We run security and inspection patrols on large sites and maintain our aircraft in our own workshop. We need a folding quadcopter patrol drone that one person can carry to a vehicle, set up and fly.

1. Quantity: 120 a year. Aim for a factory cost of €9,000 each with battery, and no more than €60,000 of tooling in all.
2. It lifts a 10 kg payload and flies with it for 20 minutes. Take-off mass stays under 30 kg.
3. Full thrust is at least 1.8 times the loaded weight, for gusts.
4. Folded, it fits a case of 800 x 800 x 550 mm inside.
5. One person makes it ready in five minutes without tools. Nothing may work loose or gain play with use.
6. Payloads hang underneath on four M5 bolts on a 150 mm square. They need 12 V at 10 W and a CAN line.
7. With each aircraft we want an inert training pod for that payload place: closed, empty, without any mechanism, under 1.5 kg. It clears level ground by 70 mm.
8. Our chargers serve 12-cell, 44.4 V lithium packs. A pack is changed by hand, without opening the electronics.
9. It works outdoors from -10 to 40 °C, in dust and light rain.
10. We pay for every repair. After damage to an arm, motor, motor controller or propeller, our technicians get it flying again within 30 minutes, with hand tools and no soldering.
11. The maker will be a general light-equipment firm with machining, sheet metal, welding, plastics forming and moulding, printing, composites and electronics assembly, and with outside suppliers for castings, rubber, tube, motors and standard parts.

## Design

**What the weight asks of the rotors**

I budget 16 kg for aircraft and battery, so with 10 kg of payload it takes off at 26 kg. That is 255 N, or 64 N a rotor in hover. The gust clause asks for 115 N a rotor.

Propeller size decides the flight time. Four 762 mm discs have 1.82 m², and the ideal hover power is 255^1.5 / √(2 x 1.225 x 1.82) = 1.9 kW. With 560 mm propellers it is 2.6 kW, which costs about five of the twenty minutes. I take 762 mm. I estimate 66 N at 2,800 rpm and 135 N at 4,000, and 3.1 kW from the battery in loaded hover. A 44.4 V, 28 Ah pack holds 1,243 Wh, so 20 minutes uses 83% of it.

The motor drives the propeller directly. At 115 rpm/V it gives 0.083 N m an ampere: 3 N m at 36 A lasting, 5 N m at 60 A peak. Hover needs a little over 2 N m. Full speed needs up to 4.8 N m by estimate, which leaves little; the gust clause needs 4.8 x 115 / 135 = 4.1 N m. A thrust stand has to confirm both.

**Folding 660 mm of arm into the case**

The rotors stand 660 mm from the centre, 933 mm from their neighbours, with 171 mm between discs. Fixed arms would make a square of over 1 m even with the propellers off. The arm is 426 mm from hinge to rotor and its axis is 392 mm above the floor, so it can't fold down; folded up, it would stand over 800 mm high. I swing the arms sideways, by 125° to 128°, so that the four lie round the body like a pinwheel. Each snaps between two rubber jaws on the next hinge. The blades fold back along the arms.

**A hinge without play**

At full thrust the hinge carries 135 N x 0.426 m = 58 N m. An over-centre latch is quicker, but 0.1 mm of play across a 36 mm joint becomes over 1 mm at the rotor, and it grows with wear. Instead the two hinge halves close face to face into one barrel that narrows 1 in 12, and a hand-turned sleeve with an M33 x 2 thread draws a matching cone over both. The taper locks itself. The sleeve can draw on 4 mm further, which takes up 0.33 mm of scatter and wear on the diameter, and the gap at its nose shows what is left.

The halves are 7075, turned and milled, hard anodised for the sliding faces. The slimmest full section is the spigot bonded into the arm tube, 25.8 mm outside and 19 mm inside: 50 N m there gives about 45 MPa with the dowel hole taken out. The 30 x 26 carbon tube sees 43 MPa at its root. The 35 x 31 stub sees 69 N m where it leaves its socket, also 43 MPa. Fatigue at the dowel and screw holes, where the stress peaks, has still to be worked out. Dowels in notches at both ends of the stub, and dog-point screws at the motor, set the rotor upright.

**Where the price chooses the material**

Arms, legs, skids and rails are bought carbon tube, cut to length, with at most a notch and cross holes. Plates and stubs have many holes, and there I choose aluminium. A carbon bottom plate of the same 2.5 mm would save 0.2 kg and a stub about 20 g, too little against the cost aim. The plates are laser cut and the sockets milled.

At 120 sets a year, canopy, skirt and pod cover are vacuum formed in ASA on one-sided tools; injection moulds of that size would eat the tooling budget. Many small brackets and fittings are printed in nylon powder without tools. The blades do earn moulds: 480 of each hand a year, in glass-filled nylon, and the operator will break some. Moulding asks for even walls, so the thick root is cored by narrow blind grooves.

**The drive as one unit**

The controller sits in a milled housing directly under its motor. In the central bay its heat would be shut in and three motor leads would have to cross each hinge instead of two supply leads. Here a thermal pad passes the heat to aluminium in the rotor's wash. The housing's lid carries the motor base with two sealed 6001 bearings. Three posts on the stator plug into the board as the lid goes on.

Two supply leads and one signal lead run through stub, hinge and arm, as far as the tube's root in a conduit that slides as the arm folds. They end in sockets inside the tube. To bring these out takes 23.5 + 64 + 16 = 104 mm of slack; four loose turns behind them give an estimated 120 mm with the arm folded. So a drive comes off with three pinch screws, two dog-point screws and two plugs.

**Bay, battery and payload**

The electronics lie between the two plates, in a bay closed by the arm sockets, four walls with membrane grommets, and the skirt's top as a lid. Its 6 mm foam gasket is squeezed to 4 mm. A distribution board feeds each arm through an 80 A fuse and makes the 12 V and 5 V rails; the payload gets 12 V at 1 A and CAN.

Four controllers at 60 A could ask for 240 A from a pack fused at 200 A, and a blown fuse would stop all four rotors. So the flight controller must read the pack's current from the distribution board and hold it to 195 A, by lowering the thrust of all four alike. This limit isn't in the model yet, whose notes allow 230 A for seconds; it has to be set before any flight. Full thrust stays for seconds only. The gust clause's 115 N a rotor takes 3,100 x (115 / 64)^1.5 / 44.4 = 168 A, and 189 A from a nearly empty pack at 3.3 V a cell. From that pack 195 A gives 64 x (195 x 39.6 / 3,100)^(2/3) = 117.6 N a rotor, 470 N in all. That is 1.8 times the weight of 26.6 kg, which leaves 0.6 kg for a parachute. Whether the limit acts before the fuse opens, at a sudden full throttle, is to be tested.

The pack lies in a folded sheet bay under the bottom plate, held by two straps. It unplugs at its side and draws out backwards by its handle, with the electronics shut. A clamp outside the bay takes the pull of its leads.

Two 12 x 9 mm carbon rails between the legs carry two hangers with the payload bolts. At full thrust the aircraft accelerates so that 10 kg pulls 208 N. With the payload centred on its bolts, that is 52 N at each of four crossings, 73 mm from the leg: 3.8 N m, or 33 MPa in the rail. The legs are held by clamps, each with about 56 N from the payload along it; a pull test must show that they don't slip.

The pod is a formed cover over a laminate floor, with six closed, empty PVC tubes between floor and lower plate. It has no mechanism, and its leads end at its socket.

**Building and mending it**

Sockets, boards, battery bay and leg mounts go on the bottom plate first, then stubs, walls and top plate. Tray, rails and pod are one group, into which the legs are fitted. Each drive and arm is built on the bench, pinned on and plugged in. Skirt and canopy close the body. Motors run bare before the blades go on, each blade on one bolt.

**Check against the brief**

- Cost and tooling: not costed; parts, labour and moulds have to be priced before release.
- Twenty minutes with 10 kg: to be tested with the parachute; it rests on the 3.1 kW estimate, which leaves that out.
- Take-off mass under 30 kg: 26 kg by budget without the parachute, to be weighed with it.
- Thrust 1.8 times weight: 470 / 255 = 1.84 by estimate from a nearly empty pack, without the parachute; to be tested with it. A parachute of over 0.6 kg would miss the clause there; then fuse and current limit must rise, or the aircraft must lose weight.
- Folded size: met without the parachute, about 710 x 660 x 496 mm with blades and mast; whether the parachute fits under the case's 550 mm is to be checked.
- Carried by one person: 16 kg by budget, to be tried with case and parachute.
- Set-up: no tools, met. Five minutes and freedom from play in long use are to be tested.
- Payload bolts, 12 V and CAN: met, with four M5 on a 150 mm square, a CAN line, and 12 V x 1 A = 12 W against 10 W.
- Pod: inert and closed, met; about 1 kg by estimate, to be weighed. Ground clearance met, 80 mm under the screw heads, and 80 - 5 = 75 mm against 70 even if the foam feet give way until the skid fittings touch the ground.
- Battery: 44.4 V, changed by hand with the bay shut: met.
- Temperature, dust and rain: to be tested. The bay is built to keep off splashes but isn't watertight.
- Repair: no soldering, met by changing the whole drive or arm. Thirty minutes is to be tested; an arm's inner plugs lie under the canopy and skirt.

One weak spot I can't accept, and safe flight is missed until it is mended: losing one motor brings the aircraft down. It needs a parachute that fires by itself. The model below doesn't have it, and I won't release the aircraft for flight without it. Its size, place and lowest useful height have to be worked out, and its mass and price count against the thrust, the flight time and the cost aim.

Two others stay open. A controller board alone can only be changed by soldering on the bench, and a broken arm tube takes its bonded hinge half with it. The operator pays for every repair, so I have to ask whether he will bear the price of whole drives and arms; otherwise both joints must be made to come apart.

design.py (build123d, millimetres) builds the pieces and their assembly, and ends with product, the parts list, where each made piece names the folder of its shop programs. Its other words: bodies: what moves as one, the first standing still; joins: how the copies of a body hold; joints: a tree, each at 0 in the pose drawn; stops: copies that meet at the end of a range; cables: drawn only; order: each copy with the way it comes from, and how far; show: about six seconds of the product at work; carries: the load of its use; yearly: how many are made in a year; spec: the ratings, loads, sizes and flows of such a product; drives: what moves each axis; tools: tool points with their payload; balances: it walks, flies, swims or balances; tolerances: datums, sizes and fits that matter, by piece. Part 1 of 4:

FILE: design.py
"""Folding four-rotor patrol drone with an inert ballast pod, standing folded."""
import math
from functools import cache

from build123d import *


# ---------------------------------------------------------------- layout
ARM_Z = 392  # arm axes above the floor
HINGE_R, PIVOT = 234, 22  # hinge from the centre, its pin beside the tube
FOLDS = (125, 128, 125, 125)  # how far each arm is pushed between its neighbour's prongs
ARM_L = 426  # hinge to rotor
TUBE_D, TUBE_BORE = 30, 26
GLUE, PRINT_PLAY = 0.1, 0.3  # a bond line; the play on a printed bore's diameter
CLEAR = {3: 3.4, 4: 4.5, 5: 5.5}

# ---------------------------------------------------------------- centre body
SOCKET_R, SOCKET_L, SOCKET_W, SOCKET_H = 118, 32, 52, 42
SOCKET_SCREWS = [(x, y) for x in (8, 27) for y in (-21.5, 21.5)]
SOCKET_SLIT, SOCKET_TAP, CROSS_X = 1.5, 12, 17.5
BOTTOM_T, TOP_T, OPENING_R = 2.5, 2, 14
BAY_Z0, BAY_Z1 = ARM_Z - SOCKET_H / 2, ARM_Z + SOCKET_H / 2
BOTTOM_Z = BAY_Z0 - BOTTOM_T
BOTTOM_PLAN, TOP_PLAN, TOP_OPENING = (127, 178, 153), (118, 158, 143), (72, 96, 96)  # to the side, the nose, the diagonal
STANDOFF_D, STANDOFF_TAP = 7, (3, 9)
STANDOFFS = [(sx * x, sy * y) for x, y in ((86, 30), (24, 126)) for sx in (-1, 1) for sy in (-1, 1)]
DROP_HOLES, DROP_D = [(-52, -126), (52, -126)], 14
WALL_X, WALL_T, WALL_FLANGE, WALL_HOLE_D, WALL_HOLE_Y, WALL_HOLE_Z = 101, 2.5, (7.5, 2), 20, 14, 18  # the bay's four walls
STUB_D, STUB_BORE, STUB_L = 35, 31, 88
SOCKET_BORE = STUB_D + 0.05
# A dowel in the socket and one in the hinge enter notches under the stub's two ends, and set the hinge's pin upright
STUB_DOWEL, STUB_DOWEL_X, STUB_NOTCH = (3, 6), 8, (3.02, 10)

# ---------------------------------------------------------------- canopy
SHELL_T, SHELL_DRAFT, SHELL_EDGE = 2, 3, 4
SKIRT_PLAN, SKIRT_RIM, SKIRT_TOP = (124, 175, 149), BAY_Z0 + 0.3, 423
ARCH_W, ARCH_TOP, ARCH_R, JAMB_Y, JAMB_W, NOTCH_REACH = 60, 420, 3, 83, 16, 24
PORT_YS, PORT_W, PORT_TOP = {-1: 0, 1: 22}, 44, 398  # left for the battery leads, right for the umbilical
EAVE_Z, TONGUE, TONGUE_R = 423, [(28, 386), (42, 408), (80, 423)], 6
RIDGE_Z, NOSE_TOP, SPINE_TOP, SPINE_W = 485, 465, 41, 57
CANOPY_SCREW_X, CANOPY_SCREW_Z, SEAL_T = 26, 400, 1.2
NOSE_WINDOW, NOSE_SLOT = (23, 12), (4.4, 10)
SKIRT_WINDOW = (26, 15)
SWITCH_XY, BUSH_HOLE = (0, -138), 7.2
DOME_PLAN, DOME_TOP, DOME_LEAN, DOME_R, DOME_FOOT = (71, 95, 95), 440, 15, 16, 3  # stiffens the lid and clears the flight controller's leads
WELL_PLAN, WELL_DEPTH, WELL_LEAN, WELL_R = (97, 121, 118), 2, 60, 30  # the sunk seat round the dome, which bears on the gasket
SEAT_Z = SKIRT_TOP - WELL_DEPTH
GASKET_T, GASKET_W, GASKET_GAP = 6, 10, 1.5  # round the top plate's opening
GASKET_PLAN, GASKET_R = [v + GASKET_GAP + GASKET_W for v in TOP_OPENING], OPENING_R + GASKET_GAP + GASKET_W
SKIRT_POSTS = [(sx * x, sy * y) for x, y in ((86, 45), (30, 110)) for sx in (-1, 1) for sy in (-1, 1)]
SKIRT_POST_D, SKIRT_POST_HOLE, WIDE_WASHER = 4.2, 5.5, (9, 3.2, 0.8)
POST_W, POST_T, POST_H, POST_SCREW_X, POST_Y = 62, 12, 38, 15, 167
MAST_R, MAST_Y, MAST_D, MAST_Z, MAST_L = 159.5, -9, 6, 30, 58
AERIAL_L = 120  # two radio aerials hang from the rear stubs, clear of the plates

# ---------------------------------------------------------------- arm hinge, x along the arm from the pin
HINGE_D, HINGE_START, HINGE_BLOCK, HINGE_SEAT = 42, -68, -22, -28
BARREL_D, BARREL_X, CABLE_BORE, CABLE_FLARE = 36, 10, 19, 1.5  # the bore flares from this x, where the leads slide
LOCK_TAPER = 12  # barrel and sleeve narrow 1 in 12 and lock themselves
CLEVIS_GAP, CLEVIS_END, CLEVIS_R, EAR_R = 24, -11, 4.2, 8
EAR_GAP = 0.5  # the ears end short of the other half's barrel, so that only the flats stop the arm
TONGUE_L, BARREL_L, SPIGOT_L = 46, 59, 40
LOCK_D, LOCK_PITCH, LOCK_X, RELIEF_W, RELIEF_D = 33, 2, 49, 4, 30
DOWEL_D, DOWEL_L, TUBE_NOTCH = 2, 5, 2.5
KNUCKLE_R, KNUCKLE_H = 7.5, 21.8
PIN_D, BUSH_D, BUSH_L, BUSH_FLANGE = 6, 8, 9, (12, 1)
HINGE_SCREW_X, HINGE_SCREW_WAYS, HINGE_FLAT, HINGE_SPOT = (-59, -35), [(0, 1, 0), (0, -1, 0), (0, 0, 1)], 20.6, 7
SLEEVE_L, SLEEVE_D, SLEEVE_NOSE_D, SLEEVE_FLUTES = 53, 46, 39.5, 18
SLEEVE_TRAVEL, SLEEVE_RESERVE = 36, 4  # the reserve takes up scatter and wear of the cones; the gap at the sleeve's nose shows what is left of it
SLEEVE_X = BARREL_X + SLEEVE_RESERVE
ORING_GROOVE = (2.5, 1.7)  # width and depth for a 2 mm cord
WEB_HALF, HINGE_RIM = 21.5, (3, 1, 0.4)  # a groove sets off the socket's rim: from the end, width, depth
PRONG_SCREWS, PRONG_TAP, PRONG_ROOT, PRONG_TURN = [(-16, -14), (-2, -14)], (4, 10), (-9, -14), -61
PRONG_W, PRONG_T, PRONG_L = 14, 3, 96
PRONG_SLOT, SLOT_X, SLOT_SKEW = (27, 5), 79, 7  # the jaws are set along the slot, which lies square to the folded arm
JAW_FLANGE, JAW_KEY = (18, 9, 2.5), (10, 4.8, 2.5)  # the plate in each jaw bears on the prong, and its key runs in the slot
JAW_W, JAW_NOSE, JAW_BACK, JAW_RAMP = 12, 17, 18, 20  # width, reach before and behind the tube's axis, lead-in angle
JAW_CATCH, JAW_STOP, JAW_SQUEEZE = 2, 10, 0.3  # how far its lip and its backstop reach round the tube, and its seat into it

# ---------------------------------------------------------------- propulsion pod, from the arm axis under the rotor
CLAMP_D, CLAMP_X0, CLAMP_X1, CLAMP_SLIT = 37, -43, 42, 1.6
CLAMP_BORE, TUBE_END = TUBE_D + 0.05, 23.5
SADDLE_W, SADDLE_L, SADDLE_Z = 24, 72, 19.5
SADDLE_SCREWS = [(x, y) for x in (-30, 12) for y in (-8, 8)]
LUG_W, LUG_X0, LUG_X1, LUG_Z, LUG_GROOVE = 22, -36, 25, -28, (-24.6, 2, 1.5)
PINCH_X, PINCH_Z, PINCH_SEAT, PINCH_HEAD = (-30, -5.5, 19), -19, 7, 7.5
CLAMP_SLOTS, CLAMP_SLOT, SLOT_Z, PEEP_X, PEEP_D, CAP_SCREW_X = (-24, 19), (7, 18), 1, -10.5, 3.5, 37.5
CLOCK_X, DOG = 6.5, (2.5, 2)  # two dog-point screws reach into the tube and set the rotor's axis upright
LOOM_PLUG_X = -64  # the drive's plugs lie here, and come out of the tube with it
COIL_R, COIL_TURNS = 10, 4  # behind them the loom lies in a loose coil, its service loop
CABLE_PORT, INLET_Y, POWER_LEAD, SIGNAL_LEAD = (28.5, 9, 18), 4.5, 4.5, 3
SEAL_L, SEAL_LIP, SEAL_SQUEEZE, SEAL_GRIP = 10, (1.5, 1.5), 0.3, 0.2  # the port's seal: its lip's reach and height, its squeeze in the port and on each lead
BREATHER_D, BREATHER_PATCH = 2, (8, 0.3)
CAP_D, CAP_HOLES, CAP_VENT = 41, (6, 35.5, 2.5, 3), 2
BOX_X0, BOX_X1, BOX_W, BOX_R, BOX_TOP = -71, 42, 52, 4, 38
BOX_WALL, BOX_RIM, BOX_FLOOR, LID_T = 3, 1.2, 22, 4
LID_SCREWS = [(x, y) for x in (-66.5, -22, 37.5) for y in (-21.8, 21.8)]
LID_SEAT = (6, 2.2)
BOARD_Z, BOARD_T, BOARD_HOLE, INLET_HOLE, WIRE_HOLE = 25, 1.6, 3.2, 2.8, 2.4
INLET_PADS = [(CABLE_PORT[0], y) for y in (INLET_Y, -INLET_Y)]
BOARD_SCREWS = [(x, y) for x in (-44, 24) for y in (-17.5, 17.5)]
HEAT_BLOCK, HEAT_PAD = (-25.4, -2, 24), (22, 35, 1.2)  # the raised floor under the transistors, from x to x, and its top
HUMP_X, HUMP_L, HUMP_W, HUMP_R, HUMP_TOP, HUMP_WALL = -58.3, 22.6, 40.4, 5.4, 47, 2.2
HUMP_SLOPE, HUMP_CEILING, HUMP_SCOOP = (6, 30), 42.5, (48, 43.5, 30)  # the scoop faces the motor: radius and height of its foot, slope
PHASE_HOLES, PHASE_D = [(-35.5, y) for y in (-12, 0, 12)], 6.5
BULLET_D, BULLET_Z = 4.5, 29.5  # the stator's three terminal posts, which plug in as the lid goes on
BASE_PILOT, BASE_SCREW_R, BASE_D, BASE_TOP = (32, 1.5), 20.5, 59, 62.5
STATOR_D, STATOR_BORE, STATOR_Z, STATOR_H, STATOR_SLOTS, POLES = 81, 54, 42, 18, 36, 42
STATOR_KEY = (45, 55, 1.2)  # angle, height and reach of the dowel that clocks it
BEARING, BEARING_Z = (12, 28, 8), (42.5, 54.5)  # 6001-2RS with C3 clearance
RING_D, RING_BORE, RING_Z0, RING_LAP, RING_PRESS = 89, 85, 42, 3, 0.09
MAGNET_GAP = 0.5  # the magnets stand on the foot ring's lip, clear of the bell's spigot
RING_Z1 = RING_Z0 + STATOR_H + MAGNET_GAP + RING_LAP
BALANCE_Z, BALANCE_ARC, BALANCE_GROOVE, BALANCE_SEAT = 54, 48, (2.5, 0.5), (4.5, 0.7)
BELL_D, BELL_CEILING, BELL_TOP = 91.5, 68, 74.5
VENT_COUNT, VENT_CUTTER, VENT_H, VENT_Z, VENT_DEPTH = 16, 16, 3, 64.7, 3.25
PILOT_D, HUB_SCREW_R = 10, 11  # standard propeller face: 10 pilot, four M4 on a 22 circle
FLANGE_D, FLANGE_Z, WAVE_GAP = 32, 64, 1.2
BLADE_PIN, ROOT_D, ROOT_T, SHIM_T, ROOT_PLAY = 35, 26, 8.5, 0.5, 0.25
BLADE_BUSH_D, BUSH_SEAT, SPRING_GROOVE = 10, 1.5, (16, 23, 0.6)
HUB_T, HUB_WAIST_T, HUB_WAIST_L, NUT_POCKET = 7.5, 5.5, 42, (8.2, 13, 4.5)
BRIDGE_T, BRIDGE_W, BRIDGE_BEVEL, BRIDGE_SINK, BRIDGE_ARCH = 5.5, 15, (3.6, 30), 2.5, 1
BRIDGE_MARK = (14, 1.5, 0.8)  # a dimple marks the end that was balanced: place, diameter, depth
BLADE_Z = BELL_TOP + HUB_T + ROOT_PLAY + SHIM_T + ROOT_T / 2
BRIDGE_Z = BLADE_Z + ROOT_T / 2 + SHIM_T
# 30 x 11.5 inch blade, 66 N at 2800 rpm and 135 N at 4000:
# station, leading edge, trailing edge, thickness, thickness of the edges, pitch angle, camber, fullness toward the trailing edge
BLADE_ROWS = [(0, 11, -11, 8, 6, 0, 0, 0.9), (16, 12, -12, 8, 5, 0, 0, 0.9), (38, 17, -26, 6.2, 1.8, 13, 0.6, 0.6), (62, 22, -38, 4.5, 0.8, 20, 1.8, 0.45),
              (95, 23, -41, 4.2, 0.7, 18, 2.6, 0.45), (150, 21, -36, 3.8, 0.7, 13.5, 2.7, 0.45), (225, 17.5, -29, 3.1, 0.7, 10, 2.3, 0.45),
              (295, 14, -21, 2.3, 0.7, 8.2, 1.7, 0.45), (346, 11, -15, 1.7, 0.7, 7.2, 1.1, 0.45)]
# The root is cored by narrow grooves that run with its load and never break through, so they leave no weld line
CORE_W, CORE_SKIN, CORE_DRAFT, EYE_CORE = 1.5, 3, 1, (9.1, 70, 2.7)  # the eye's groove: radius, the angle at which it starts, depth from each face
NECK_CORES = [(12, 26, 50), (7.8, 7, 62), (2.6, 7.4, 62), (-2.6, 7.4, 56), (-7.8, 7, 50), (-12, 21.5, 42)]  # under the neck: y, from, to
BLADE_RISE = (3, 120)  # the blade rises so much over this length from its eye, so that its own pull carries its lift at the neck
HUB_TURN, BAND_TURN = (89, 79, 105, 101), (-127, 123, -5, -19)
BLADE_SWING = (126, 132)  # a blade swings back until it meets the hub plate, forward until it meets a hub screw
BLADE_FOLD = ((93.5, -92), (109, -73), (90, -95.5), (100.5, -82.5))

# ---------------------------------------------------------------- undercarriage, tray, battery
SKID_X, SKID_L, LEG_Y, SPLAY = 244, 406, 58, 23
LEG_D, LEG_BORE, LEG_START, LEG_L = 16, 13, 11, 300
FOOT_D, FOOT_BORE, FOOT_L, PLUG_HEAD = 34, 15, 128, 2
FITTING_D, FITTING_SLIT, EAR_OFFSET, EAR_D, EAR_W, PINCH_W = 22, 1.2, 12.5, 10, 11, 10
TEE_L, TEE_H, TEE_BOLT_Z, TEE_BOSS = 28, 46, 32, (11, 24)
MOUNT_X0, MOUNT_X1, MOUNT_SCREW_X, MOUNT_GRIP, MOUNT_SAW = 100, 124, (105.5, 117), 34, (50, 29, 6)
MOUNT_BOLT, MOUNT_TAP = (8, 8.6), (5, 12)  # the pinch screw above the mouth and its seat; the screws from above
RAIL_D, RAIL_BORE, RAIL_Z, RAIL_GAP = 12, 9, 243.5, 12
TRAY_W, TRAY_L, TRAY_T = 220, 184, 2
TRAY_LIPS, TRAY_LIP_H = [(-100, -16), (16, 100)], 9  # turned down along the front edge
HANGER_T, HANGER_H, HANGER_SLIT, HANGER_SCREW_Y = 12, 21, 1.2, 47
PAYLOAD_PITCH = 150  # payload face: four M5 on a 150 square
TRAY_Z = RAIL_Z + HANGER_H / 2
STOP_W, STOP_T, STOP_H, STOP_SCREW_X = 90, 10, 16, 36
PACK_W, PACK_Y0, PACK_Y1, PACK_H = 190, -98, 112, 52
CRADLE_T, CRADLE_R, CRADLE_W, CRADLE_Z, CRADLE_FLANGE = 1.5, 1.5, 196, 309, (124, 69)
STRAP_X, STRAP_W, STRAP_T = 56, 20, 1.2
PACK_Z = CRADLE_Z + CRADLE_T
MOUNT_TOP = BOTTOM_Z - CRADLE_T
PLUG_Z, PLUG_WINDOW, PACK_HANDLE = 339, (46, 28), (80, 30, 12, 6)  # the pack plugs in at its side and is drawn out by its handle

# ---------------------------------------------------------------- avionics
PDB_PLAN, PDB_Z, DECK_POST = (60, 60, 62), BAY_Z0 + 5, 15
DECK_SCREWS = [(x, y) for x in (-40, 40) for y in (-18, 18)]
TERMINAL_SCREW = (0, -52)  # holds the board beside the auxiliary terminals
PDB_SCREWS = [*DECK_SCREWS, TERMINAL_SCREW]
DECK_W, DECK_L, DECK_T, GEL_T = 92, 50, 2, 3
DECK_Z = PDB_Z + BOARD_T + DECK_POST
PILOT_BOX, RADIO_BOX, RADIO_Y = (68, 44, 17), (50, 32, 14), 76.5
XT60, SIGNAL_PLUG, XT60_R = (16, 8.4), (11, 5), 47
PLUG_L, PLUG_NOSE, RECEPTACLE_L, CONDUIT_D = 12, 7, 16, 13
PILOT_GRID, PILOT_SOCKET, PILOT_PLUG_H = (11, 30), (8, 4, 3), 6  # two rows of five sockets in the flight controller's top
XT60_PIN_R, XT60_PITCH, XT60_HOLE = XT60_R + 2, 7.2, 2.7
MAIN_PADS, AUX_PADS = [(-53, 12), (-53, -12)], [(-19.5, -53), (-8.5, -53)]
TERMINALS, TERMINAL_H, TERMINAL_PITCH, TERMINAL_HOLE = {5: (10, 4), 3: (7, 3)}, 8, 2.54, 1.6  # by thread: width, pins in a row
LUGS = {5: (11, 2, 8.5, 28), 3: (7, 1, 5.5, 18)}  # by screw: width and thickness of the palm, the barrel's diameter, reach
MAIN_LEAD, AUX_LEAD, FEED_LEAD, LEAD_SQUEEZE = 7, 4, 2, 0.5
LEAD_CLAMP_X, LEAD_CLAMP, LEAD_BAR_T, LEAD_SCREW_Y = -110, (10, 52), 8, 21  # hangs from the top plate, outside the bay's wall
LEAD_SCREWS = [(LEAD_CLAMP_X, y) for y in (-LEAD_SCREW_Y, LEAD_SCREW_Y)]
FEED_PADS, RADIO_PADS, PILOT_PADS, PAYLOAD_PADS = (10, -54), (18, 54), (-11, 46), (55, 4)
GLAND_LEVEL, BOARD_TOP = BAY_Z0 + WALL_HOLE_Z, PDB_Z + BOARD_T
CLIP_XY, CLIP_Z = (80, WALL_HOLE_Y), WALL_HOLE_Z
MAIN_PLUG, PLUG_DEPTH = (34, 16, 30), 10

# ---------------------------------------------------------------- inert ballast pod
POD_Y, POD_W, POD_L, POD_H, POD_CORNER = -10, 218, 234, 46, 22
POD_TOP = RAIL_Z - HANGER_H / 2
POD_FLOOR_Z, POD_FLOOR_T, POD_LOW_Z, POD_LOW_T, POD_RECESS = 184, 4, 83, 3, 1
DUMMY_D, DUMMY_WALL, DUMMY_X, DUMMY_PITCH, DUMMY_Y = 50, 1.8, 33, 59, -6
DUMMIES = [(x, DUMMY_Y + k * DUMMY_PITCH) for x in (-DUMMY_X, DUMMY_X) for k in (-1, 0, 1)]
TIES = [(0, DUMMY_Y + k * DUMMY_PITCH / 2) for k in (-1, 1)]
PILLARS = [(x * PAYLOAD_PITCH / 2, y * PAYLOAD_PITCH / 2) for x in (-1, 1) for y in (-1, 1)]
TIE_D, PILLAR_D, PILLAR_TAP, DUMMY_SEAT = 12, 14, (5, 16), DUMMY_D + 0.6
PILLAR_NECK, NECK_HOLE, COVER_WASHER = (10, 3.7), 10.5, 2  # the neck passes through the cover and bears on the hanger
POD_VENT, POD_VENT_D = (55, -46), 5
POD_PADS, POD_PAD_D, POD_PANEL, POD_PAD_H = [(-DUMMY_X, -78), (DUMMY_X, -78)], 60, ((-92, -62), (18, 52)), 1.5
COLLAR_D, COLLAR_L = 56, 7
POD_SOCKET, SOCKET_HOLE, ELBOW = (88, 40), 12.5, (10, 22)
TUBE_BAND, TUBE_BAND_Z = (53, 48.5, 16), 100  # round the rear tube on the right
WEBBING, WEBBING_Z, BUCKLE, BUCKLE_Y, BUCKLE_Z = (12, 1.5), 169, (15, 16, 4), -84, 212  # the carrying strap: its loop round a front tube, its buckle on the cover
WEBBING_WAY = [(-10, -112, 159), (45, -131, 164), (94, -136, 186), (117, -116, 205)]
COUPLER = (11, 26)

UP = (Align.CENTER, Align.CENTER, Align.MIN)
CUT = Mode.SUBTRACT
X, Y, Z = Vector(1, 0, 0), Vector(0, 1, 0), Vector(0, 0, 1)


def tan(angle):
    return math.tan(math.radians(angle))


def polar(r, angle):
    return r * math.cos(math.radians(angle)), r * math.sin(math.radians(angle))


def ring(r, count, start=0):
    return [polar(r, start + 360 * k / count) for k in range(count)]


def at(point, way=Z):
    """A place whose z axis points along way."""
    return Plane(tuple(point), z_dir=tuple(way)).location


def rods(points, way, d, length, mode=Mode.ADD):
    with Locations(*[at(p, way) for p in points]):
        Cylinder(d / 2, length, align=UP, mode=mode)


def holes(points, way, d, depth):
    rods(points, way, d, depth, CUT)


def level(points, z):
    return [(x, y, z) for x, y in points]


def block(x0, x1, y0, y1, z0, z1, mode=Mode.ADD):
    with Locations(((x0 + x1) / 2, (y0 + y1) / 2, (z0 + z1) / 2)):
        Box(abs(x1 - x0), abs(y1 - y0), abs(z1 - z0), mode=mode)


def turned(profile, axis=Axis.Z, mode=Mode.ADD):
    """Revolves (radius, length) points about Z or X."""
    with BuildSketch(Plane.XZ, mode=Mode.PRIVATE) as section:
        Polygon(*[p if axis == Axis.Z else p[::-1] for p in profile], align=None)
    revolve(section.sketch, axis, mode=mode)


def octagon(side, nose, diagonal):
    reach = diagonal * math.sqrt(2)
    quarter = [(side, reach - side), (reach - nose, nose)]
    half = quarter + [(-x, y) for x, y in quarter[::-1]]
    return half + [(-x, -y) for x, y in half]


def rounded_octagon(plan, radius, inset=0):
    with BuildSketch(mode=Mode.PRIVATE) as outline:
        Polygon(*octagon(*[v - inset for v in plan]), align=None)
        fillet(outline.vertices(), radius)
    return outline.sketch


def tube(d, bore, length):
    with BuildPart() as part:
        Cylinder(d / 2, length, align=UP)
        Cylinder(bore / 2, length, align=UP, mode=CUT)
    return part.part


# ---------------------------------------------------------------- places
FOUR = range(4)
STUBS = [Rot(0, 0, 225 + 90 * k) * Pos(0, 0, ARM_Z) for k in FOUR]
SOCKETS = [s * Pos(SOCKET_R, 0, 0) for s in STUBS]
HINGES = [s * Pos(HINGE_R, 0, 0) for s in STUBS]


def folded(angle):
    return Pos(0, PIVOT) * Rot(0, 0, angle) * Pos(0, -PIVOT)


ARMS = [h * folded(angle) for h, angle in zip(HINGES, FOLDS)]
PODS = [a * Pos(ARM_L, 0, 0) for a in ARMS]
ROTORS = [p * Rot(0, 0, turn) for p, turn in zip(PODS, HUB_TURN)]
BANDS = [r * Rot(0, 0, turn) for r, turn in zip(ROTORS, BAND_TURN)]
PINS = [r * Rot(0, 0, 180 * i) * Pos(BLADE_PIN, 0, 0) for r in ROTORS for i in (0, 1)]
BLADES = [PINS[2 * k + i] * Pos(0, 0, BLADE_Z) * Rot(0, 0, BLADE_FOLD[k][i]) for k in FOUR for i in (0, 1)]
ALONG = Rot(0, 90, 0)  # lays a piece's z along x
SIDES = [Rot(0, 0, 0), Rot(0, 0, 180)]
LEAN = Pos(SKID_X, 0, FOOT_D / 2) * Rot(0, -SPLAY, 0)
LEG_ROWS = [s * Pos(0, y, 0) for s in SIDES for y in (-LEG_Y, LEG_Y)]
LEGS = [row * LEAN for row in LEG_ROWS]
SKID_ENDS = [s * Pos(SKID_X, 0, FOOT_D / 2) * Rot(turn, 0, 0) * Pos(0, 0, SKID_L / 2) for s in SIDES for turn in (90, -90)]
RAIL_UP = (RAIL_Z - FOOT_D / 2) / math.cos(math.radians(SPLAY))
RAIL_L = round(2 * (SKID_X - (RAIL_Z - FOOT_D / 2) * tan(SPLAY) - RAIL_GAP))
MOUTH = LEG_START + LEG_L - MOUNT_GRIP
MOUNT_LEAN = Pos(-MOUNT_X0, 0, -MOUNT_TOP) * LEAN * Pos(0, 0, MOUTH)  # the socket's mouth in the leg mount
NOSE_WAY = Vector(0, -1, tan(SHELL_DRAFT)).normalized()
PRONG = Pos(PRONG_ROOT) * Rot(0, 0, PRONG_TURN)
JAW_SLOT = PRONG * Pos(SLOT_X, 0) * Rot(0, 0, SLOT_SKEW)
MAST = STUBS[1] * Pos(MAST_R, 0, 0)
AERIALS = [STUBS[2] * Pos(MAST_R, 0, 0) * Rot(180, 0, 0), STUBS[3] * Pos(MAST_R, 0, 0) * Rot(0, 180, 0)]
WALLS = [Rot(0, 0, 90 * k) * Pos(WALL_X, 0, BAY_Z0) for k in FOUR]
MAIN_PLUG_AT = Pos(PLUG_DEPTH - PACK_W / 2, 0, PLUG_Z) * Rot(0, -90, 0) * Rot(0, 0, 90)


def stowed(k):
    """Where the neighbouring arm crosses the slots in the prongs of the k-th hinge, with x along the slot."""
    arm = (HINGES[k] * JAW_SLOT).inverse() * ARMS[k - 1]
    return HINGES[k] * JAW_SLOT * Pos(arm.position.X - arm.position.Y / tan(arm.orientation.Z), 0, 0)


def nose_y(z, out=0):
    """The skirt's front face at height z."""
    return -(SKIRT_PLAN[1] - (z - BAY_Z0) * tan(SHELL_DRAFT) + out)


def socket_screws():
    return [tuple((s * Pos(x, y)).position)[:2] for s in SOCKETS for x, y in SOCKET_SCREWS]


MOUNT_SCREWS = [tuple((row * Pos(x, 0)).position)[:2] for row in LEG_ROWS for x in MOUNT_SCREW_X]
POST_SCREWS = [(s * x, -s * POST_Y) for s in (1, -1) for x in (-POST_SCREW_X, POST_SCREW_X)]


# ================================================================ centre body
@cache
def make_bottom_plate():
    with BuildPart() as part:
        with BuildSketch():
            add(rounded_octagon(BOTTOM_PLAN, 8))
            with Locations(SWITCH_XY):
                Circle(BUSH_HOLE / 2, mode=CUT)
            with Locations(*DROP_HOLES):
                Circle(DROP_D / 2, mode=CUT)
            for points, size in ((socket_screws(), 4), (MOUNT_SCREWS, 5), (STANDOFFS + PDB_SCREWS + POST_SCREWS, 3)):
                with Locations(*points):
                    Circle(CLEAR[size] / 2, mode=CUT)
        extrude(amount=BOTTOM_T)
    return part.part


@cache
def make_top_plate():
    with BuildPart() as part:
        with BuildSketch():
            add(rounded_octagon(TOP_PLAN, 8))
            with PolarLocations(SOCKET_R + SOCKET_L / 2, 4, 45):
                RectangleRounded(SOCKET_L + 1, SOCKET_W + 1, 3)
            add(rounded_octagon(TOP_OPENING, OPENING_R), mode=CUT)
            for points, d in ((socket_screws(), CLEAR[4]), (STANDOFFS + LEAD_SCREWS, CLEAR[3]), (SKIRT_POSTS, SKIRT_POST_D)):
                with Locations(*points):
                    Circle(d / 2, mode=CUT)
        extrude(amount=TOP_T)
    return part.part


@cache
def make_arm_socket():
    top, near, far = SOCKET_H / 2, SOCKET_SCREWS[0::2], SOCKET_SCREWS[1::2]
    with BuildPart() as part:
        block(0, SOCKET_L, -SOCKET_W / 2, SOCKET_W / 2, -top, top)
        holes([(0, 0, 0)], X, SOCKET_BORE, SOCKET_L)
        chamfer(part.edges().filter_by(GeomType.CIRCLE).sort_by(Axis.X)[-1], 0.5)
        block(0, SOCKET_L, 0, SOCKET_W / 2, -SOCKET_SLIT / 2, SOCKET_SLIT / 2, CUT)
        holes(level(far, top), -Z, CLEAR[4], top)
        holes(level(far, -top), Z, 4, top)
        holes(level(near, top), -Z, 4, SOCKET_TAP)
        holes(level(near, -top), Z, 4, SOCKET_TAP)
        holes([(CROSS_X, 0, 0)], -Y, 4, SOCKET_W / 2)
        holes([(STUB_DOWEL_X, 0, 0)], -Z, STUB_DOWEL[0], top)
    return part.part


@cache
def make_bay_wall():
    """Closes the bay between two arm sockets, bedded in sealant. Origin at the foot of its outer face."""
    (wide, t), high, half = WALL_FLANGE, SOCKET_H - 0.2, SOCKET_R * math.sqrt(2) - WALL_X - 0.3
    with BuildPart() as part:
        with BuildSketch():
            Polygon((0, -half), (0, half), (-wide, half + wide), (-wide, -half - wide), align=None)
        extrude(amount=high)
        block(-wide, -WALL_T, -half - wide, half + wide, t, high - t, CUT)
        holes([(0, y, WALL_HOLE_Z) for y in (-WALL_HOLE_Y, WALL_HOLE_Y)], -X, WALL_HOLE_D, WALL_T)
    return part.part


def pillar(d, length, thread, depth):
    with BuildPart() as part:
        Cylinder(d / 2, length, align=UP)
        chamfer(part.edges().filter_by(GeomType.CIRCLE), 0.3)
        holes([(0, 0, 0)], Z, thread, depth)
        holes([(0, 0, length)], -Z, thread, depth)
    return part.part


@cache
def make_standoff():
    return pillar(STANDOFF_D, SOCKET_H, *STANDOFF_TAP)


STUB_SCREW_X = [HINGE_R - SOCKET_R + x for x in HINGE_SCREW_X]


@cache
def make_stub():
    with BuildPart() as part:
        rods([(0, 0, 0)], X, STUB_D, STUB_L)
        holes([(0, 0, 0)], X, STUB_BORE, STUB_L)
        holes([(CROSS_X, 0, 0)], -Y, CLEAR[4], STUB_D)
        for way in HINGE_SCREW_WAYS:
            holes([(x, 0, 0) for x in STUB_SCREW_X], way, CLEAR[3], STUB_D)
        with BuildSketch(), Locations((0, 0), (STUB_L, 0)):
            SlotOverall(2 * STUB_NOTCH[1], STUB_NOTCH[0])
        extrude(amount=-STUB_D, mode=CUT)
    return part.part


# ================================================================ canopy
def facet(a, b, c):
    """The plane through three points, facing away from the middle of the bay."""
    a, normal = Vector(a), (Vector(b) - Vector(a)).cross(Vector(c) - Vector(a)).normalized()
    return a, normal if normal.dot(a - Vector(0, 0, BAY_Z0)) > 0 else -normal


def wall(angle, distance, z, lean=SHELL_DRAFT):
    """An upright facet that faces along angle and leans in."""
    return Vector(*polar(distance, angle), z), Vector(*polar(1, angle), tan(lean)).normalized()


def faceted(facets, inset, floor, edge=SHELL_EDGE):
    """The solid inside the facets and their mirror images, with rounded creases."""
    with BuildPart(mode=Mode.PRIVATE) as part:
        block(-200, 200, -250, 250, floor, floor + 250)
        for point, normal in facets:
            for side in {1, -1 if abs(normal.X) > 1e-6 else 1}:
                p, n = Vector(side * point.X, point.Y, point.Z), Vector(side * normal.X, normal.Y, normal.Z)
                split(bisect_by=Plane(p - n * inset, z_dir=n), keep=Keep.BOTTOM)
        fillet([e for e in part.edges() if e.center().Z > floor + 0.01], edge - inset)
    return part.part


CANOPY_OUT = SHELL_T + 0.5  # room for the scatter of two formed shells
NOSE = SKIRT_PLAN[1] + CANOPY_OUT
SHOULDER_Z, TAIL_BREAK, TAIL_Z, SPINE_BEVEL, BROW = 463, (116, 469), 430, 6.5, (20, 8)
ROOF_LINE = [(-NOSE, NOSE_TOP), (0, RIDGE_Z), TAIL_BREAK, (NOSE, TAIL_Z)]
SPINE = [wall(-90, NOSE, BAY_Z0), wall(90, NOSE, BAY_Z0), wall(0, SPINE_W, RIDGE_Z - SPINE_BEVEL, 4), wall(-45, 158, EAVE_Z), wall(45, 158, EAVE_Z),
         *[facet((0, *a), (0, *b), (SPINE_TOP, *a)) for a, b in zip(ROOF_LINE, ROOF_LINE[1:])],
         *[facet((SPINE_TOP, *a), (SPINE_TOP, *b), (SPINE_W, a[0], a[1] - SPINE_BEVEL)) for a, b in zip(ROOF_LINE, ROOF_LINE[1:])],
         facet((0, BROW[0] - NOSE, NOSE_TOP + 2), (0, -NOSE, NOSE_TOP - BROW[1]), (SPINE_TOP, -NOSE, NOSE_TOP - BROW[1]))]
SHOULDERS = [wall(0, 127, EAVE_Z), wall(-45, 151.5, EAVE_Z), wall(45, 151.5, EAVE_Z), wall(-90, 168, EAVE_Z), wall(90, 165, EAVE_Z),
             facet((58, 0, SHOULDER_Z), (58, 60, SHOULDER_Z), (127, 0, 438)),
             facet((58, 0, SHOULDER_Z), (127, -76, 438), (80, -135, 433)),
             facet((58, 62, SHOULDER_Z), (127, 80, 438), (80, 135, 433)),
             facet((0, 0, SHOULDER_Z + 4), (40, 0, SHOULDER_Z + 4), (0, 60, SHOULDER_Z + 4))]
SKIRT = [wall(0, SKIRT_PLAN[0], BAY_Z0), *[wall(a, SKIRT_PLAN[1], BAY_Z0) for a in (-90, 90)], *[wall(a, SKIRT_PLAN[2], BAY_Z0) for a in (-45, 45)],
         (Vector(0, 0, SKIRT_TOP), Z)]
CANOPY_EDGE = [(-x, z) for x, z in TONGUE[::-1]] + TONGUE


@cache
def canopy_form(inset, floor):
    with BuildPart(mode=Mode.PRIVATE) as part:
        add(faceted(SPINE, inset, floor))
        add(faceted(SHOULDERS, inset, floor))
    return part.part


def canopy_trim():
    """What is cut away under the eaves and tongues, seen from the nose."""
    floor = TONGUE[0][1]
    with BuildSketch(mode=Mode.PRIVATE) as trim:
        Polygon((-140, EAVE_Z), (-140, floor - 20), (140, floor - 20), (140, EAVE_Z), *CANOPY_EDGE[::-1], align=None)
        fillet(trim.vertices().filter_by(lambda v: v.Y > floor + 1 and abs(v.X) < 139), TONGUE_R)
    return trim.sketch


@cache
def make_canopy():
    floor = TONGUE[0][1]
    with BuildPart() as part:
        add(canopy_form(0, floor - 4))
        add(canopy_form(SHELL_T, floor - 6), mode=CUT)
        extrude(Plane.XZ * canopy_trim(), 200, both=True, mode=CUT)
        with BuildSketch(Plane.XZ):
            with Locations(*[(x, CANOPY_SCREW_Z) for x in (-CANOPY_SCREW_X, CANOPY_SCREW_X)]):
                SlotOverall(NOSE_SLOT[1], NOSE_SLOT[0], rotation=90)
            with Locations((0, CANOPY_SCREW_Z)):
                SlotOverall(*NOSE_WINDOW)
        extrude(amount=200, both=True, mode=CUT)
    return part.part


def skirt_form(inset, floor):
    """The walls, and the flat top with its sunk seat and its dome."""
    out, back = (inset * tan((90 - lean) / 2) for lean in (WELL_LEAN, DOME_LEAN))
    with BuildPart(mode=Mode.PRIVATE) as part:
        add(faceted(SKIRT, inset, floor))
        with BuildSketch(Plane.XY.offset(SKIRT_TOP - inset)):
            add(rounded_octagon(WELL_PLAN, WELL_R + out, -out))
        extrude(amount=-WELL_DEPTH, taper=WELL_LEAN, mode=CUT)
        with BuildSketch(Plane.XY.offset(SEAT_Z - inset)):
            add(rounded_octagon(DOME_PLAN, DOME_R - back, back))
        extrude(amount=DOME_TOP - SEAT_Z, taper=DOME_LEAN)
        fillet(part.edges().group_by(Axis.Z)[-1], SHELL_EDGE - inset)
        seat = part.faces().filter_by(Plane.XY).sort_by(Axis.Z)[1]
        fillet(seat.inner_wires()[0].edges(), DOME_FOOT + inset)
    return part.part


@cache
def make_skirt():
    """Its closed top is the lid of the bay, held down on its gasket by eight washers, which are screwed tight on steel posts."""
    with BuildPart() as part:
        add(skirt_form(0, SKIRT_RIM))
        add(skirt_form(SHELL_T, BAY_Z0 - 2), mode=CUT)
        holes(level(SKIRT_POSTS, BAY_Z1), Z, SKIRT_POST_HOLE, DOME_TOP - BAY_Z1)
        for angle in (45, 135, 225, 315):
            with BuildSketch(Plane((*polar(SKIRT_PLAN[2], angle), BAY_Z0), x_dir=(*polar(1, angle + 90), 0), z_dir=(*polar(1, angle), 0))):
                RectangleRounded(ARCH_W, 2 * (ARCH_TOP - BAY_Z0), ARCH_R)
            extrude(amount=NOTCH_REACH, both=True, mode=CUT)
        for side, y in PORT_YS.items():
            with BuildSketch(Plane.YZ.offset(side * SKIRT_PLAN[0])):
                with Locations((y, BAY_Z0)):
                    RectangleRounded(PORT_W, 2 * (PORT_TOP - BAY_Z0), ARCH_R)
                with Locations((-JAMB_Y, BAY_Z0), (JAMB_Y, BAY_Z0)):  # squares the arches' edges in the side walls
                    RectangleRounded(JAMB_W, 2 * (ARCH_TOP - BAY_Z0), ARCH_R)
            extrude(amount=NOTCH_REACH, both=True, mode=CUT)
        for way in (Y, -Y):
            holes([(x, 0, CANOPY_SCREW_Z) for x in (-CANOPY_SCREW_X, CANOPY_SCREW_X)], way, CLEAR[4], 200)
        with BuildSketch(Plane.XZ):
            with Locations((0, CANOPY_SCREW_Z)):
                SlotOverall(*SKIRT_WINDOW)
        extrude(amount=200, mode=CUT)
    return part.part


@cache
def make_canopy_gasket():
    """Drawn at its free height, squeezed by a third. It closes the bay from above."""
    with BuildPart() as part:
        with BuildSketch():
            add(rounded_octagon(GASKET_PLAN, GASKET_R))
            add(rounded_octagon(GASKET_PLAN, GASKET_R - GASKET_W, GASKET_W), mode=CUT)
        extrude(amount=GASKET_T)
    return part.part


POST_AT = Pos(0, -POST_Y, BAY_Z0)
CANOPY_SCREWS = [at((x, nose_y(CANOPY_SCREW_Z), CANOPY_SCREW_Z), NOSE_WAY) for x in (-CANOPY_SCREW_X, CANOPY_SCREW_X)]
LAMP_AT, SWITCH_AT = at((0, -POST_Y + 3, CANOPY_SCREW_Z), -Y), at((*SWITCH_XY, BOTTOM_Z), -Z)


@cache
def make_canopy_post():
    """Carries the canopy's screws; the front one also the status lamp."""
    face = [nose_y(BAY_Z0 + z, -SHELL_T) + POST_Y for z in (0, POST_H)]
    with BuildPart() as part:
        with BuildSketch(Plane.YZ):
            Polygon((face[0], 0), (POST_T / 2, 0), (POST_T / 2, POST_H), (face[1], POST_H), align=None)
        extrude(amount=POST_W / 2, both=True)
        holes([(x, 0, 0) for x in (-POST_SCREW_X, POST_SCREW_X)], Z, 4, 9)
        holes([(POST_AT.inverse() * s).position for s in CANOPY_SCREWS], -NOSE_WAY, 4, POST_T)
        seat = (POST_AT.inverse() * LAMP_AT).position
        holes([seat], -Y, 17, POST_T)
        holes([seat], Y, BUSH_HOLE, POST_T)
    return part.part


MAST_RING, MAST_EAR = (42, 11), -24


@cache
def make_mast_foot():
    d, length = MAST_RING
    with BuildPart() as part:
        rods([(-length / 2, 0, 0)], X, d, length)
        rods([(0, MAST_Y, 12)], Z, length - 0.4, MAST_Z + 2)
        block(-length / 2, length / 2, MAST_Y - 6, MAST_Y + 11, 12, MAST_Z + 4)
        block(-length / 2, length / 2, MAST_EAR - 5, -d / 2 + 3, -PINCH_W / 2, PINCH_W / 2)
        holes([(-length / 2, 0, 0)], X, STUB_D + 0.2, length)
        holes([(0, MAST_EAR, -d / 2)], Z, CLEAR[4], d)
        for way in (Z, -Z):
            holes([Vector(0, MAST_EAR, 0) + way * PINCH_W / 2], way, 8.6, d / 2)
        block(-length, length, -d, 0, -FITTING_SLIT / 2, FITTING_SLIT / 2, CUT)
        holes([(0, MAST_Y, MAST_Z)], Z, MAST_D + PRINT_PLAY, 20)
        holes([(0, MAST_Y, MAST_Z - 9)], Z, 4.4, 9)
        block(-2.2, 2.2, MAST_Y - 12, MAST_Y, MAST_Z - 10, MAST_Z - 1.5, CUT)
    return part.part


HEAD, HEAD_NECK, HEAD_WALL, RECEIVER = (22, 36, 13), (13, 9), 1.5, (17, 26, 8)


@cache
def make_mast_head():
    w, length, h = HEAD
    with BuildPart() as part:
        with BuildSketch():
            RectangleRounded(w, length, 3)
            with GridLocations(8, length, 3, 2):
                Circle(1.6)
        extrude(amount=h)
        with BuildSketch():
            RectangleRounded(HEAD_NECK[0], HEAD_NECK[0], 3)
        extrude(amount=-HEAD_NECK[1])
        with BuildSketch(Plane.XY.offset(HEAD_WALL)):
            RectangleRounded(w - 2 * HEAD_WALL, length - 2 * HEAD_WALL, 1.5)
        extrude(amount=h, mode=CUT)
        holes([(0, 0, 0)], -Z, MAST_D + PRINT_PLAY, HEAD_NECK[1])
        holes([(0, 0, 0)], Z, 4, HEAD_WALL)
    return part.part


@cache
def make_mast_cap():
    w, length, _ = HEAD
    with BuildPart() as part:
        with BuildSketch():
            RectangleRounded(w, length, 3)
        extrude(amount=2.5)
        chamfer(part.edges().group_by(Axis.Z)[-1], 1.2)
        with BuildSketch():
            RectangleRounded(w - 2 * HEAD_WALL - 0.4, length - 2 * HEAD_WALL - 0.4, 1.5)
        extrude(amount=-1.5)
    return part.part


# ================================================================ arm hinge
def cone(x):
    """A point of the lock's cone."""
    return (BARREL_D - (x - BARREL_X) / LOCK_TAPER) / 2, x


LOCK_RELIEF = [(BARREL_D / 2, LOCK_X - RELIEF_W), (RELIEF_D / 2, LOCK_X - RELIEF_W), (RELIEF_D / 2, LOCK_X), (BARREL_D / 2, LOCK_X)]
FIXED_SOCKET = [(HINGE_D / 2 - 0.6, HINGE_START), (HINGE_D / 2, HINGE_START + 0.6), (HINGE_D / 2, HINGE_BLOCK)]
RIM_GROOVE = (HINGE_D - 2 * HINGE_RIM[2], HINGE_START + HINGE_RIM[0], HINGE_START + HINGE_RIM[0] + HINGE_RIM[1])
FIXED_BORE = [(STUB_D / 2 + 0.6, HINGE_START), (STUB_D / 2 + GLUE, HINGE_START + 0.5), (STUB_D / 2 + GLUE, HINGE_SEAT),
              (STUB_BORE / 2 - 1, HINGE_SEAT), (CABLE_BORE / 2, HINGE_SEAT + 4)]
FIXED_TONGUE = [(cone(TONGUE_L)[0] - 1.5, TONGUE_L), cone(TONGUE_L - 1.5), cone(BARREL_X)]
FIXED_WEB = [(HINGE_BLOCK, WEB_HALF), (HINGE_BLOCK, -WEB_HALF), (HINGE_BLOCK + 11, -WEB_HALF), (BARREL_X, -BARREL_D / 2 - 0.5), (BARREL_X, CABLE_BORE / 2)]
MOVING_WEB = [(0.5, 0), (BARREL_X, 0), (BARREL_X, PIVOT)]
SPIGOT_R = (TUBE_BORE - 2 * GLUE) / 2
MOVING_OUT = [(SPIGOT_R - 0.8, BARREL_L + SPIGOT_L), (SPIGOT_R, BARREL_L + SPIGOT_L - 0.8), (SPIGOT_R, BARREL_L), (LOCK_D / 2 - 1, BARREL_L),
              (LOCK_D / 2, BARREL_L - 1), (LOCK_D / 2, LOCK_X - 1), cone(LOCK_X - RELIEF_W), cone(BARREL_X)]

FLARE_R = CABLE_BORE / 2 + CABLE_FLARE + KNUCKLE_R
HINGE_DOWEL_X = HINGE_SEAT - STUB_DOWEL_X
DOWEL_AT = (BARREL_L + TUBE_NOTCH - DOWEL_D / 2 - 0.1, 0, CABLE_BORE / 2 + 0.2)


def hull(points, centre, r):
    """The outline round a pivot's eye and the corners of its web."""
    with BuildSketch(mode=Mode.PRIVATE) as outline:
        with BuildLine():
            Polyline(*points)
            touch = []
            for p, side in ((points[-1], 1), (points[0], -1)):
                d = Vector(p) - Vector(centre)
                touch.append(Vector(centre) + Vector(polar(r, math.degrees(math.atan2(d.Y, d.X) + side * math.acos(r / d.length)))))
                Line(p, touch[-1])
            ThreePointArc(touch[0], Vector(centre) + Vector(polar(r, 90)), touch[1])
        make_face()
    return outline.sketch


@cache
def make_fixed_hinge():
    """Socket for the stub, clevis, and the half cone that the sleeve wedges against the other half."""
    top = HINGE_D / 2
    with BuildPart() as part:
        turned([(0, HINGE_START), *FIXED_SOCKET, (0, HINGE_BLOCK)], Axis.X)
        d, x0, x1 = RIM_GROOVE
        turned([(d / 2, x0), (top, x0), (top, x1), (d / 2, x1)], Axis.X, CUT)
        turned([(0, TONGUE_L), *FIXED_TONGUE, (0, BARREL_X)], Axis.X)
        with BuildSketch(Plane.XY.offset(-top)):
            add(hull(FIXED_WEB, (0, PIVOT), EAR_R))
        extrude(amount=HINGE_D)
        block(BARREL_X - EAR_GAP, TONGUE_L, 0, top, -top, top, CUT)
        with BuildSketch(Plane.XZ):
            with Locations((CLEVIS_END + 20, 0)):
                RectangleRounded(40, CLEVIS_GAP, CLEVIS_R)
        extrude(amount=-40, mode=CUT)
        turned([(0, HINGE_START), *FIXED_BORE, (CABLE_BORE / 2, TONGUE_L), (0, TONGUE_L)], Axis.X, CUT)
        holes([(0, PIVOT, top)], -Z, PIN_D, HINGE_D)
        holes([(HINGE_DOWEL_X, 0, 0)], -Z, STUB_DOWEL[0], top)
        for way in map(Vector, HINGE_SCREW_WAYS):
            holes([X * x for x in HINGE_SCREW_X], way, 3, top)
            holes([X * x + way * HINGE_FLAT for x in HINGE_SCREW_X], way, HINGE_SPOT, 2)
        for side in (1, -1):
            holes(level(PRONG_SCREWS, side * top), -Z * side, *PRONG_TAP)
    return part.part


@cache
def make_moving_hinge():
    """Knuckle, the other half of the barrel, the sleeve's thread, and the spigot that is bonded into the arm tube."""
    r, end = BARREL_D / 2, BARREL_L + SPIGOT_L
    with BuildPart() as part:
        turned([(0, end), *MOVING_OUT, (0, BARREL_X)], Axis.X)
        turned(LOCK_RELIEF, Axis.X, CUT)
        block(BARREL_X, TONGUE_L + 0.5, -r, 0, -r, r, CUT)
        with BuildSketch(Plane.XY.offset(-KNUCKLE_H / 2)):
            add(hull(MOVING_WEB, (0, PIVOT), KNUCKLE_R))
        extrude(amount=KNUCKLE_H)
        holes([(-KNUCKLE_R, 0, 0)], X, CABLE_BORE, end + KNUCKLE_R)
        turned([(0, -KNUCKLE_R), (FLARE_R, -KNUCKLE_R), (CABLE_BORE / 2, CABLE_FLARE), (0, CABLE_FLARE)], Axis.X, CUT)
        holes([(0, PIVOT, r)], -Z, BUSH_D, 2 * r)
        holes([(DOWEL_AT[0], 0, 0)], Z, DOWEL_D, r)
    return part.part


BUSH_OUT = [(BUSH_D / 2 - 0.3, -BUSH_L), (BUSH_D / 2 + 0.015, -BUSH_L + 0.6), (BUSH_D / 2 + 0.015, 0), (BUSH_FLANGE[0] / 2, 0), (BUSH_FLANGE[0] / 2, BUSH_FLANGE[1])]
BUSH_BORE = PIN_D + 0.05


@cache
def make_hinge_bush():
    with BuildPart() as part:
        turned([(BUSH_BORE / 2, -BUSH_L), *BUSH_OUT, (BUSH_BORE / 2, BUSH_FLANGE[1])])
    return part.part


SLEEVE_LIP = BARREL_L + SLEEVE_RESERVE + 0.5 - SLEEVE_X  # the nose would touch before the lip
SLEEVE_THREAD = (TONGUE_L + SLEEVE_RESERVE - SLEEVE_X, SLEEVE_LIP - 1.5 * LOCK_PITCH)
THROAT_D = LOCK_D + 0.2  # the cone ends where the thread's crests still pass
THROAT_Z = BARREL_X + (BARREL_D - THROAT_D) * LOCK_TAPER - SLEEVE_X
GRIP_Z, GRIP_LIP, FLUTE, FLUTE_END, GRIP_RING = 11, 1.2, (2, 2), 42, (44, 1.2, 0.6)
SLEEVE_OUT = [(SLEEVE_NOSE_D / 2, 0), (SLEEVE_NOSE_D / 2 + 1, GRIP_Z), (SLEEVE_NOSE_D / 2, GRIP_Z), (SLEEVE_NOSE_D / 2, SLEEVE_L - 0.4), (SLEEVE_NOSE_D / 2 - 0.4, SLEEVE_L)]
SLEEVE_CONE = [(cone(SLEEVE_X)[0] + 0.5, 0), *[(cone(SLEEVE_X + z)[0], z) for z in (0.8, THROAT_Z)], (THROAT_D / 2, SLEEVE_THREAD[0])]
LIP_R, GLAND_R, GLAND_Z = TUBE_D / 2 + 0.25, TUBE_D / 2 + ORING_GROOVE[1], SLEEVE_L - ORING_GROOVE[0]
SLEEVE_GLAND = [(LIP_R, GLAND_Z), (GLAND_R, GLAND_Z), (GLAND_R, SLEEVE_L - 0.3), (GLAND_R + 0.3, SLEEVE_L)]
SLEEVE_RELIEF_R = LOCK_D / 2 + 0.3
SLEEVE_IN = [*SLEEVE_CONE, *[(LOCK_D / 2, z) for z in SLEEVE_THREAD], (SLEEVE_RELIEF_R, SLEEVE_THREAD[1]), (SLEEVE_RELIEF_R, SLEEVE_LIP), (LIP_R, SLEEVE_LIP), *SLEEVE_GLAND]


@cache
def make_lock_sleeve():
    """Its thread draws its cone over both halves of the barrel. An O-ring drags on the tube, whether it is tight or not."""
    with BuildPart() as part:
        turned(SLEEVE_OUT + SLEEVE_IN[::-1])
    return part.part


@cache
def make_sleeve_grip():
    """Its lip closes the O-ring's groove."""
    r, bore, end = SLEEVE_D / 2, (SLEEVE_NOSE_D + PRINT_PLAY) / 2, SLEEVE_L + GRIP_LIP
    with BuildPart() as part:
        turned([(bore, GRIP_Z), (bore + 1.1, GRIP_Z), (r - 1.4, GRIP_Z + 3), (r, GRIP_Z + 13), (r, end - 1.5), (r - 1.5, end), (LIP_R + 0.1, end),
                (LIP_R + 0.1, SLEEVE_L), (bore, SLEEVE_L)])
        with BuildSketch(Plane.XY.offset(GRIP_Z)):
            with PolarLocations(r, SLEEVE_FLUTES):
                RectangleRounded(2 * FLUTE[1], FLUTE[0], 0.6)
        extrude(amount=FLUTE_END - GRIP_Z, mode=CUT)
        z, wide, deep = GRIP_RING
        turned([(r - deep, z), (r, z), (r, z + wide), (r - deep, z + wide)], mode=CUT)
    return part.part


@cache
def make_stow_prong():
    """Two of them hold the neighbouring arm between their jaws; prongs and rubber give way together as it snaps in."""
    with BuildPart() as part:
        with BuildSketch():
            with Locations(PRONG_ROOT):
                SlotCenterToCenter(math.dist(*PRONG_SCREWS), PRONG_W - 2)
            with Locations(PRONG * Pos(2, 0)):
                RectangleRounded(PRONG_L - 2, PRONG_W, 3, align=(Align.MIN, Align.CENTER))
            with Locations(JAW_SLOT):
                SlotOverall(*PRONG_SLOT, mode=CUT)
            with Locations(*PRONG_SCREWS):
                Circle(CLEAR[4] / 2, mode=CUT)
        extrude(amount=PRONG_T)
    return part.part


@cache
def make_jaw_plate():
    """The flange lies flush in the rubber, under z = 0."""
    with BuildPart() as part:
        with BuildSketch():
            RectangleRounded(*JAW_FLANGE[:2], 2)
        extrude(amount=-JAW_FLANGE[2])
        with BuildSketch():
            SlotOverall(*JAW_KEY[:2])
        extrude(amount=JAW_KEY[2])
        chamfer(part.edges().group_by(Axis.Z)[-1], 0.3)
        holes([(0, 0, JAW_KEY[2])], -Z, 3, JAW_KEY[2] + JAW_FLANGE[2])
    return part.part


@cache
def make_stow_jaw():
    """Rubber of 70 Shore A, hanging under z = 0. The tube comes in from +x, up the ramp and over the lip, and lies in the seat against the backstop."""
    r, axis = TUBE_D / 2, -HINGE_D / 2 - JAW_SQUEEZE
    lip, stop = axis + r - JAW_CATCH, axis + r - JAW_STOP
    crest = math.sqrt(r * r - (r - JAW_CATCH) ** 2) + 0.8
    with BuildPart() as part:
        with BuildSketch(Plane.XZ) as profile:
            Polygon((-JAW_BACK, 0), (-JAW_BACK, stop), (0, stop), (0, lip), (crest, lip), (JAW_NOSE, lip + (JAW_NOSE - crest) * tan(JAW_RAMP)), (JAW_NOSE, 0), align=None)
            with Locations((0, axis)):
                Circle(r, mode=CUT)
            fillet(profile.vertices().filter_by(lambda v: v.Y < -1 and not 0 < v.X < JAW_NOSE - 1), 1.2)
        extrude(amount=JAW_W / 2, both=True)
        with BuildSketch():
            RectangleRounded(*JAW_FLANGE[:2], 2)
        extrude(amount=-JAW_FLANGE[2], mode=CUT)
    return part.part


# ================================================================ propulsion pod
@cache
def make_motor_clamp():
    """The tube ends on a shoulder, short of the cable port."""
    r = CLAMP_D / 2
    with BuildPart() as part:
        rods([(CLAMP_X0, 0, 0)], X, CLAMP_D, CLAMP_X1 - CLAMP_X0)
        with BuildSketch(Plane.YZ.offset(LUG_X0)) as lugs:
            Circle(r)
            Rectangle(LUG_W, -LUG_Z, align=(Align.CENTER, Align.MAX))
            fillet(lugs.vertices().filter_by(lambda v: LUG_Z + 1 < v.Y < -1), 6.2)
        extrude(amount=LUG_X1 - LUG_X0)
        with BuildSketch(Plane.YZ.offset(-SADDLE_L / 2)) as saddle:
            Circle(r)
            Rectangle(SADDLE_W, SADDLE_Z, align=(Align.CENTER, Align.MIN))
            fillet(saddle.vertices().filter_by(lambda v: 1 < v.Y < SADDLE_Z - 1), 6.2)
        extrude(amount=SADDLE_L)
        holes([(CLAMP_X0, 0, 0)], X, TUBE_BORE, CLAMP_X1 - CLAMP_X0)
        holes([(TUBE_END, 0, 0)], -X, CLAMP_BORE, TUBE_END - CLAMP_X0)
        holes([(CLAMP_X1, 0, 0)], -X, CLAMP_BORE, CAP_SPIGOT + 0.3)
        chamfer(part.edges().filter_by(GeomType.CIRCLE).group_by(Axis.X)[0], 0.5)
        block(CLAMP_X0, CLAMP_X1, -CLAMP_SLIT / 2, CLAMP_SLIT / 2, LUG_Z, 0, CUT)
        with BuildSketch(Plane.XZ):
            with Locations(*[(x, SLOT_Z) for x in CLAMP_SLOTS]):
                SlotOverall(CLAMP_SLOT[1], CLAMP_SLOT[0], rotation=90)
            with Locations((PEEP_X, 0)):
                Circle(PEEP_D / 2)
            with Locations((CLOCK_X, 0)):
                Circle(2)
            with Locations((CAP_SCREW_X, 0)):
                Circle(1.5)
        extrude(amount=r + 1, both=True, mode=CUT)
        z, wide, deep = LUG_GROOVE
        for side in (-1, 1):
            block(LUG_X0, LUG_X1, side * (LUG_W / 2 - deep), side * LUG_W, z - wide / 2, z + wide / 2, CUT)
        holes([(x, 0, PINCH_Z) for x in PINCH_X], Y, 4, r)
        holes([(x, 0, PINCH_Z) for x in PINCH_X], -Y, CLEAR[4], r)
        holes([(x, -PINCH_SEAT, PINCH_Z) for x in PINCH_X], -Y, PINCH_HEAD, r)
        holes(level(SADDLE_SCREWS, 0), Z, 4, SADDLE_Z)
        with BuildSketch():
            with Locations((CABLE_PORT[0], 0)):
                SlotOverall(CABLE_PORT[2], CABLE_PORT[1], rotation=90)
        extrude(amount=SADDLE_Z, mode=CUT)
    return part.part


CAP_SPIGOT, CAP_NECK, CAP_L, CAP_DISH, CAP_HOLLOW = 7.5, (29, 1.5, 5), 13, (32, 27, 2.5), (24, 7)
CAP_BACK = [(TUBE_D / 2 - 0.5, -CAP_SPIGOT), (TUBE_D / 2, -CAP_SPIGOT + 0.5), (TUBE_D / 2, 0), (CLAMP_D / 2 - 0.5, 0), (CLAMP_D / 2 - 0.5, CAP_NECK[2]),
            (CAP_D / 2 - 0.6, CAP_NECK[2]), (CAP_D / 2, CAP_NECK[2] + 0.6)]
CAP_FRONT = [(CAP_D / 2 - 1, CAP_L), (CAP_D / 2, CAP_L - 1)]
CAP_RECESS = [(CAP_DISH[0] / 2, CAP_L), (CAP_DISH[1] / 2, CAP_L - CAP_DISH[2])]


@cache
def make_end_cap():
    with BuildPart() as part:
        turned([(0, -CAP_SPIGOT), *CAP_BACK, *CAP_FRONT[::-1], *CAP_RECESS, (0, CAP_RECESS[-1][1])])
        d, z0, z1 = CAP_NECK
        turned([(d / 2, z0), (CAP_D, z0), (CAP_D, z1), (d / 2, z1)], mode=CUT)
        holes([(0, 0, CAP_HOLLOW[1])], -Z, CAP_HOLLOW[0], CAP_L + CAP_SPIGOT)
        holes([(0, 0, 0)], Z, CAP_VENT, CAP_L)
        holes(level(ring(CAP_HOLES[1] / 2, CAP_HOLES[0]), CAP_L), -Z, *CAP_HOLES[2:])
    return part.part


def box_outline(inset):
    with BuildSketch(mode=Mode.PRIVATE) as outline:
        with Locations(((BOX_X0 + BOX_X1) / 2, 0)):
            RectangleRounded(BOX_X1 - BOX_X0 - 2 * inset, BOX_W - 2 * inset, max(BOX_R - inset, 2.6))
    return outline.sketch
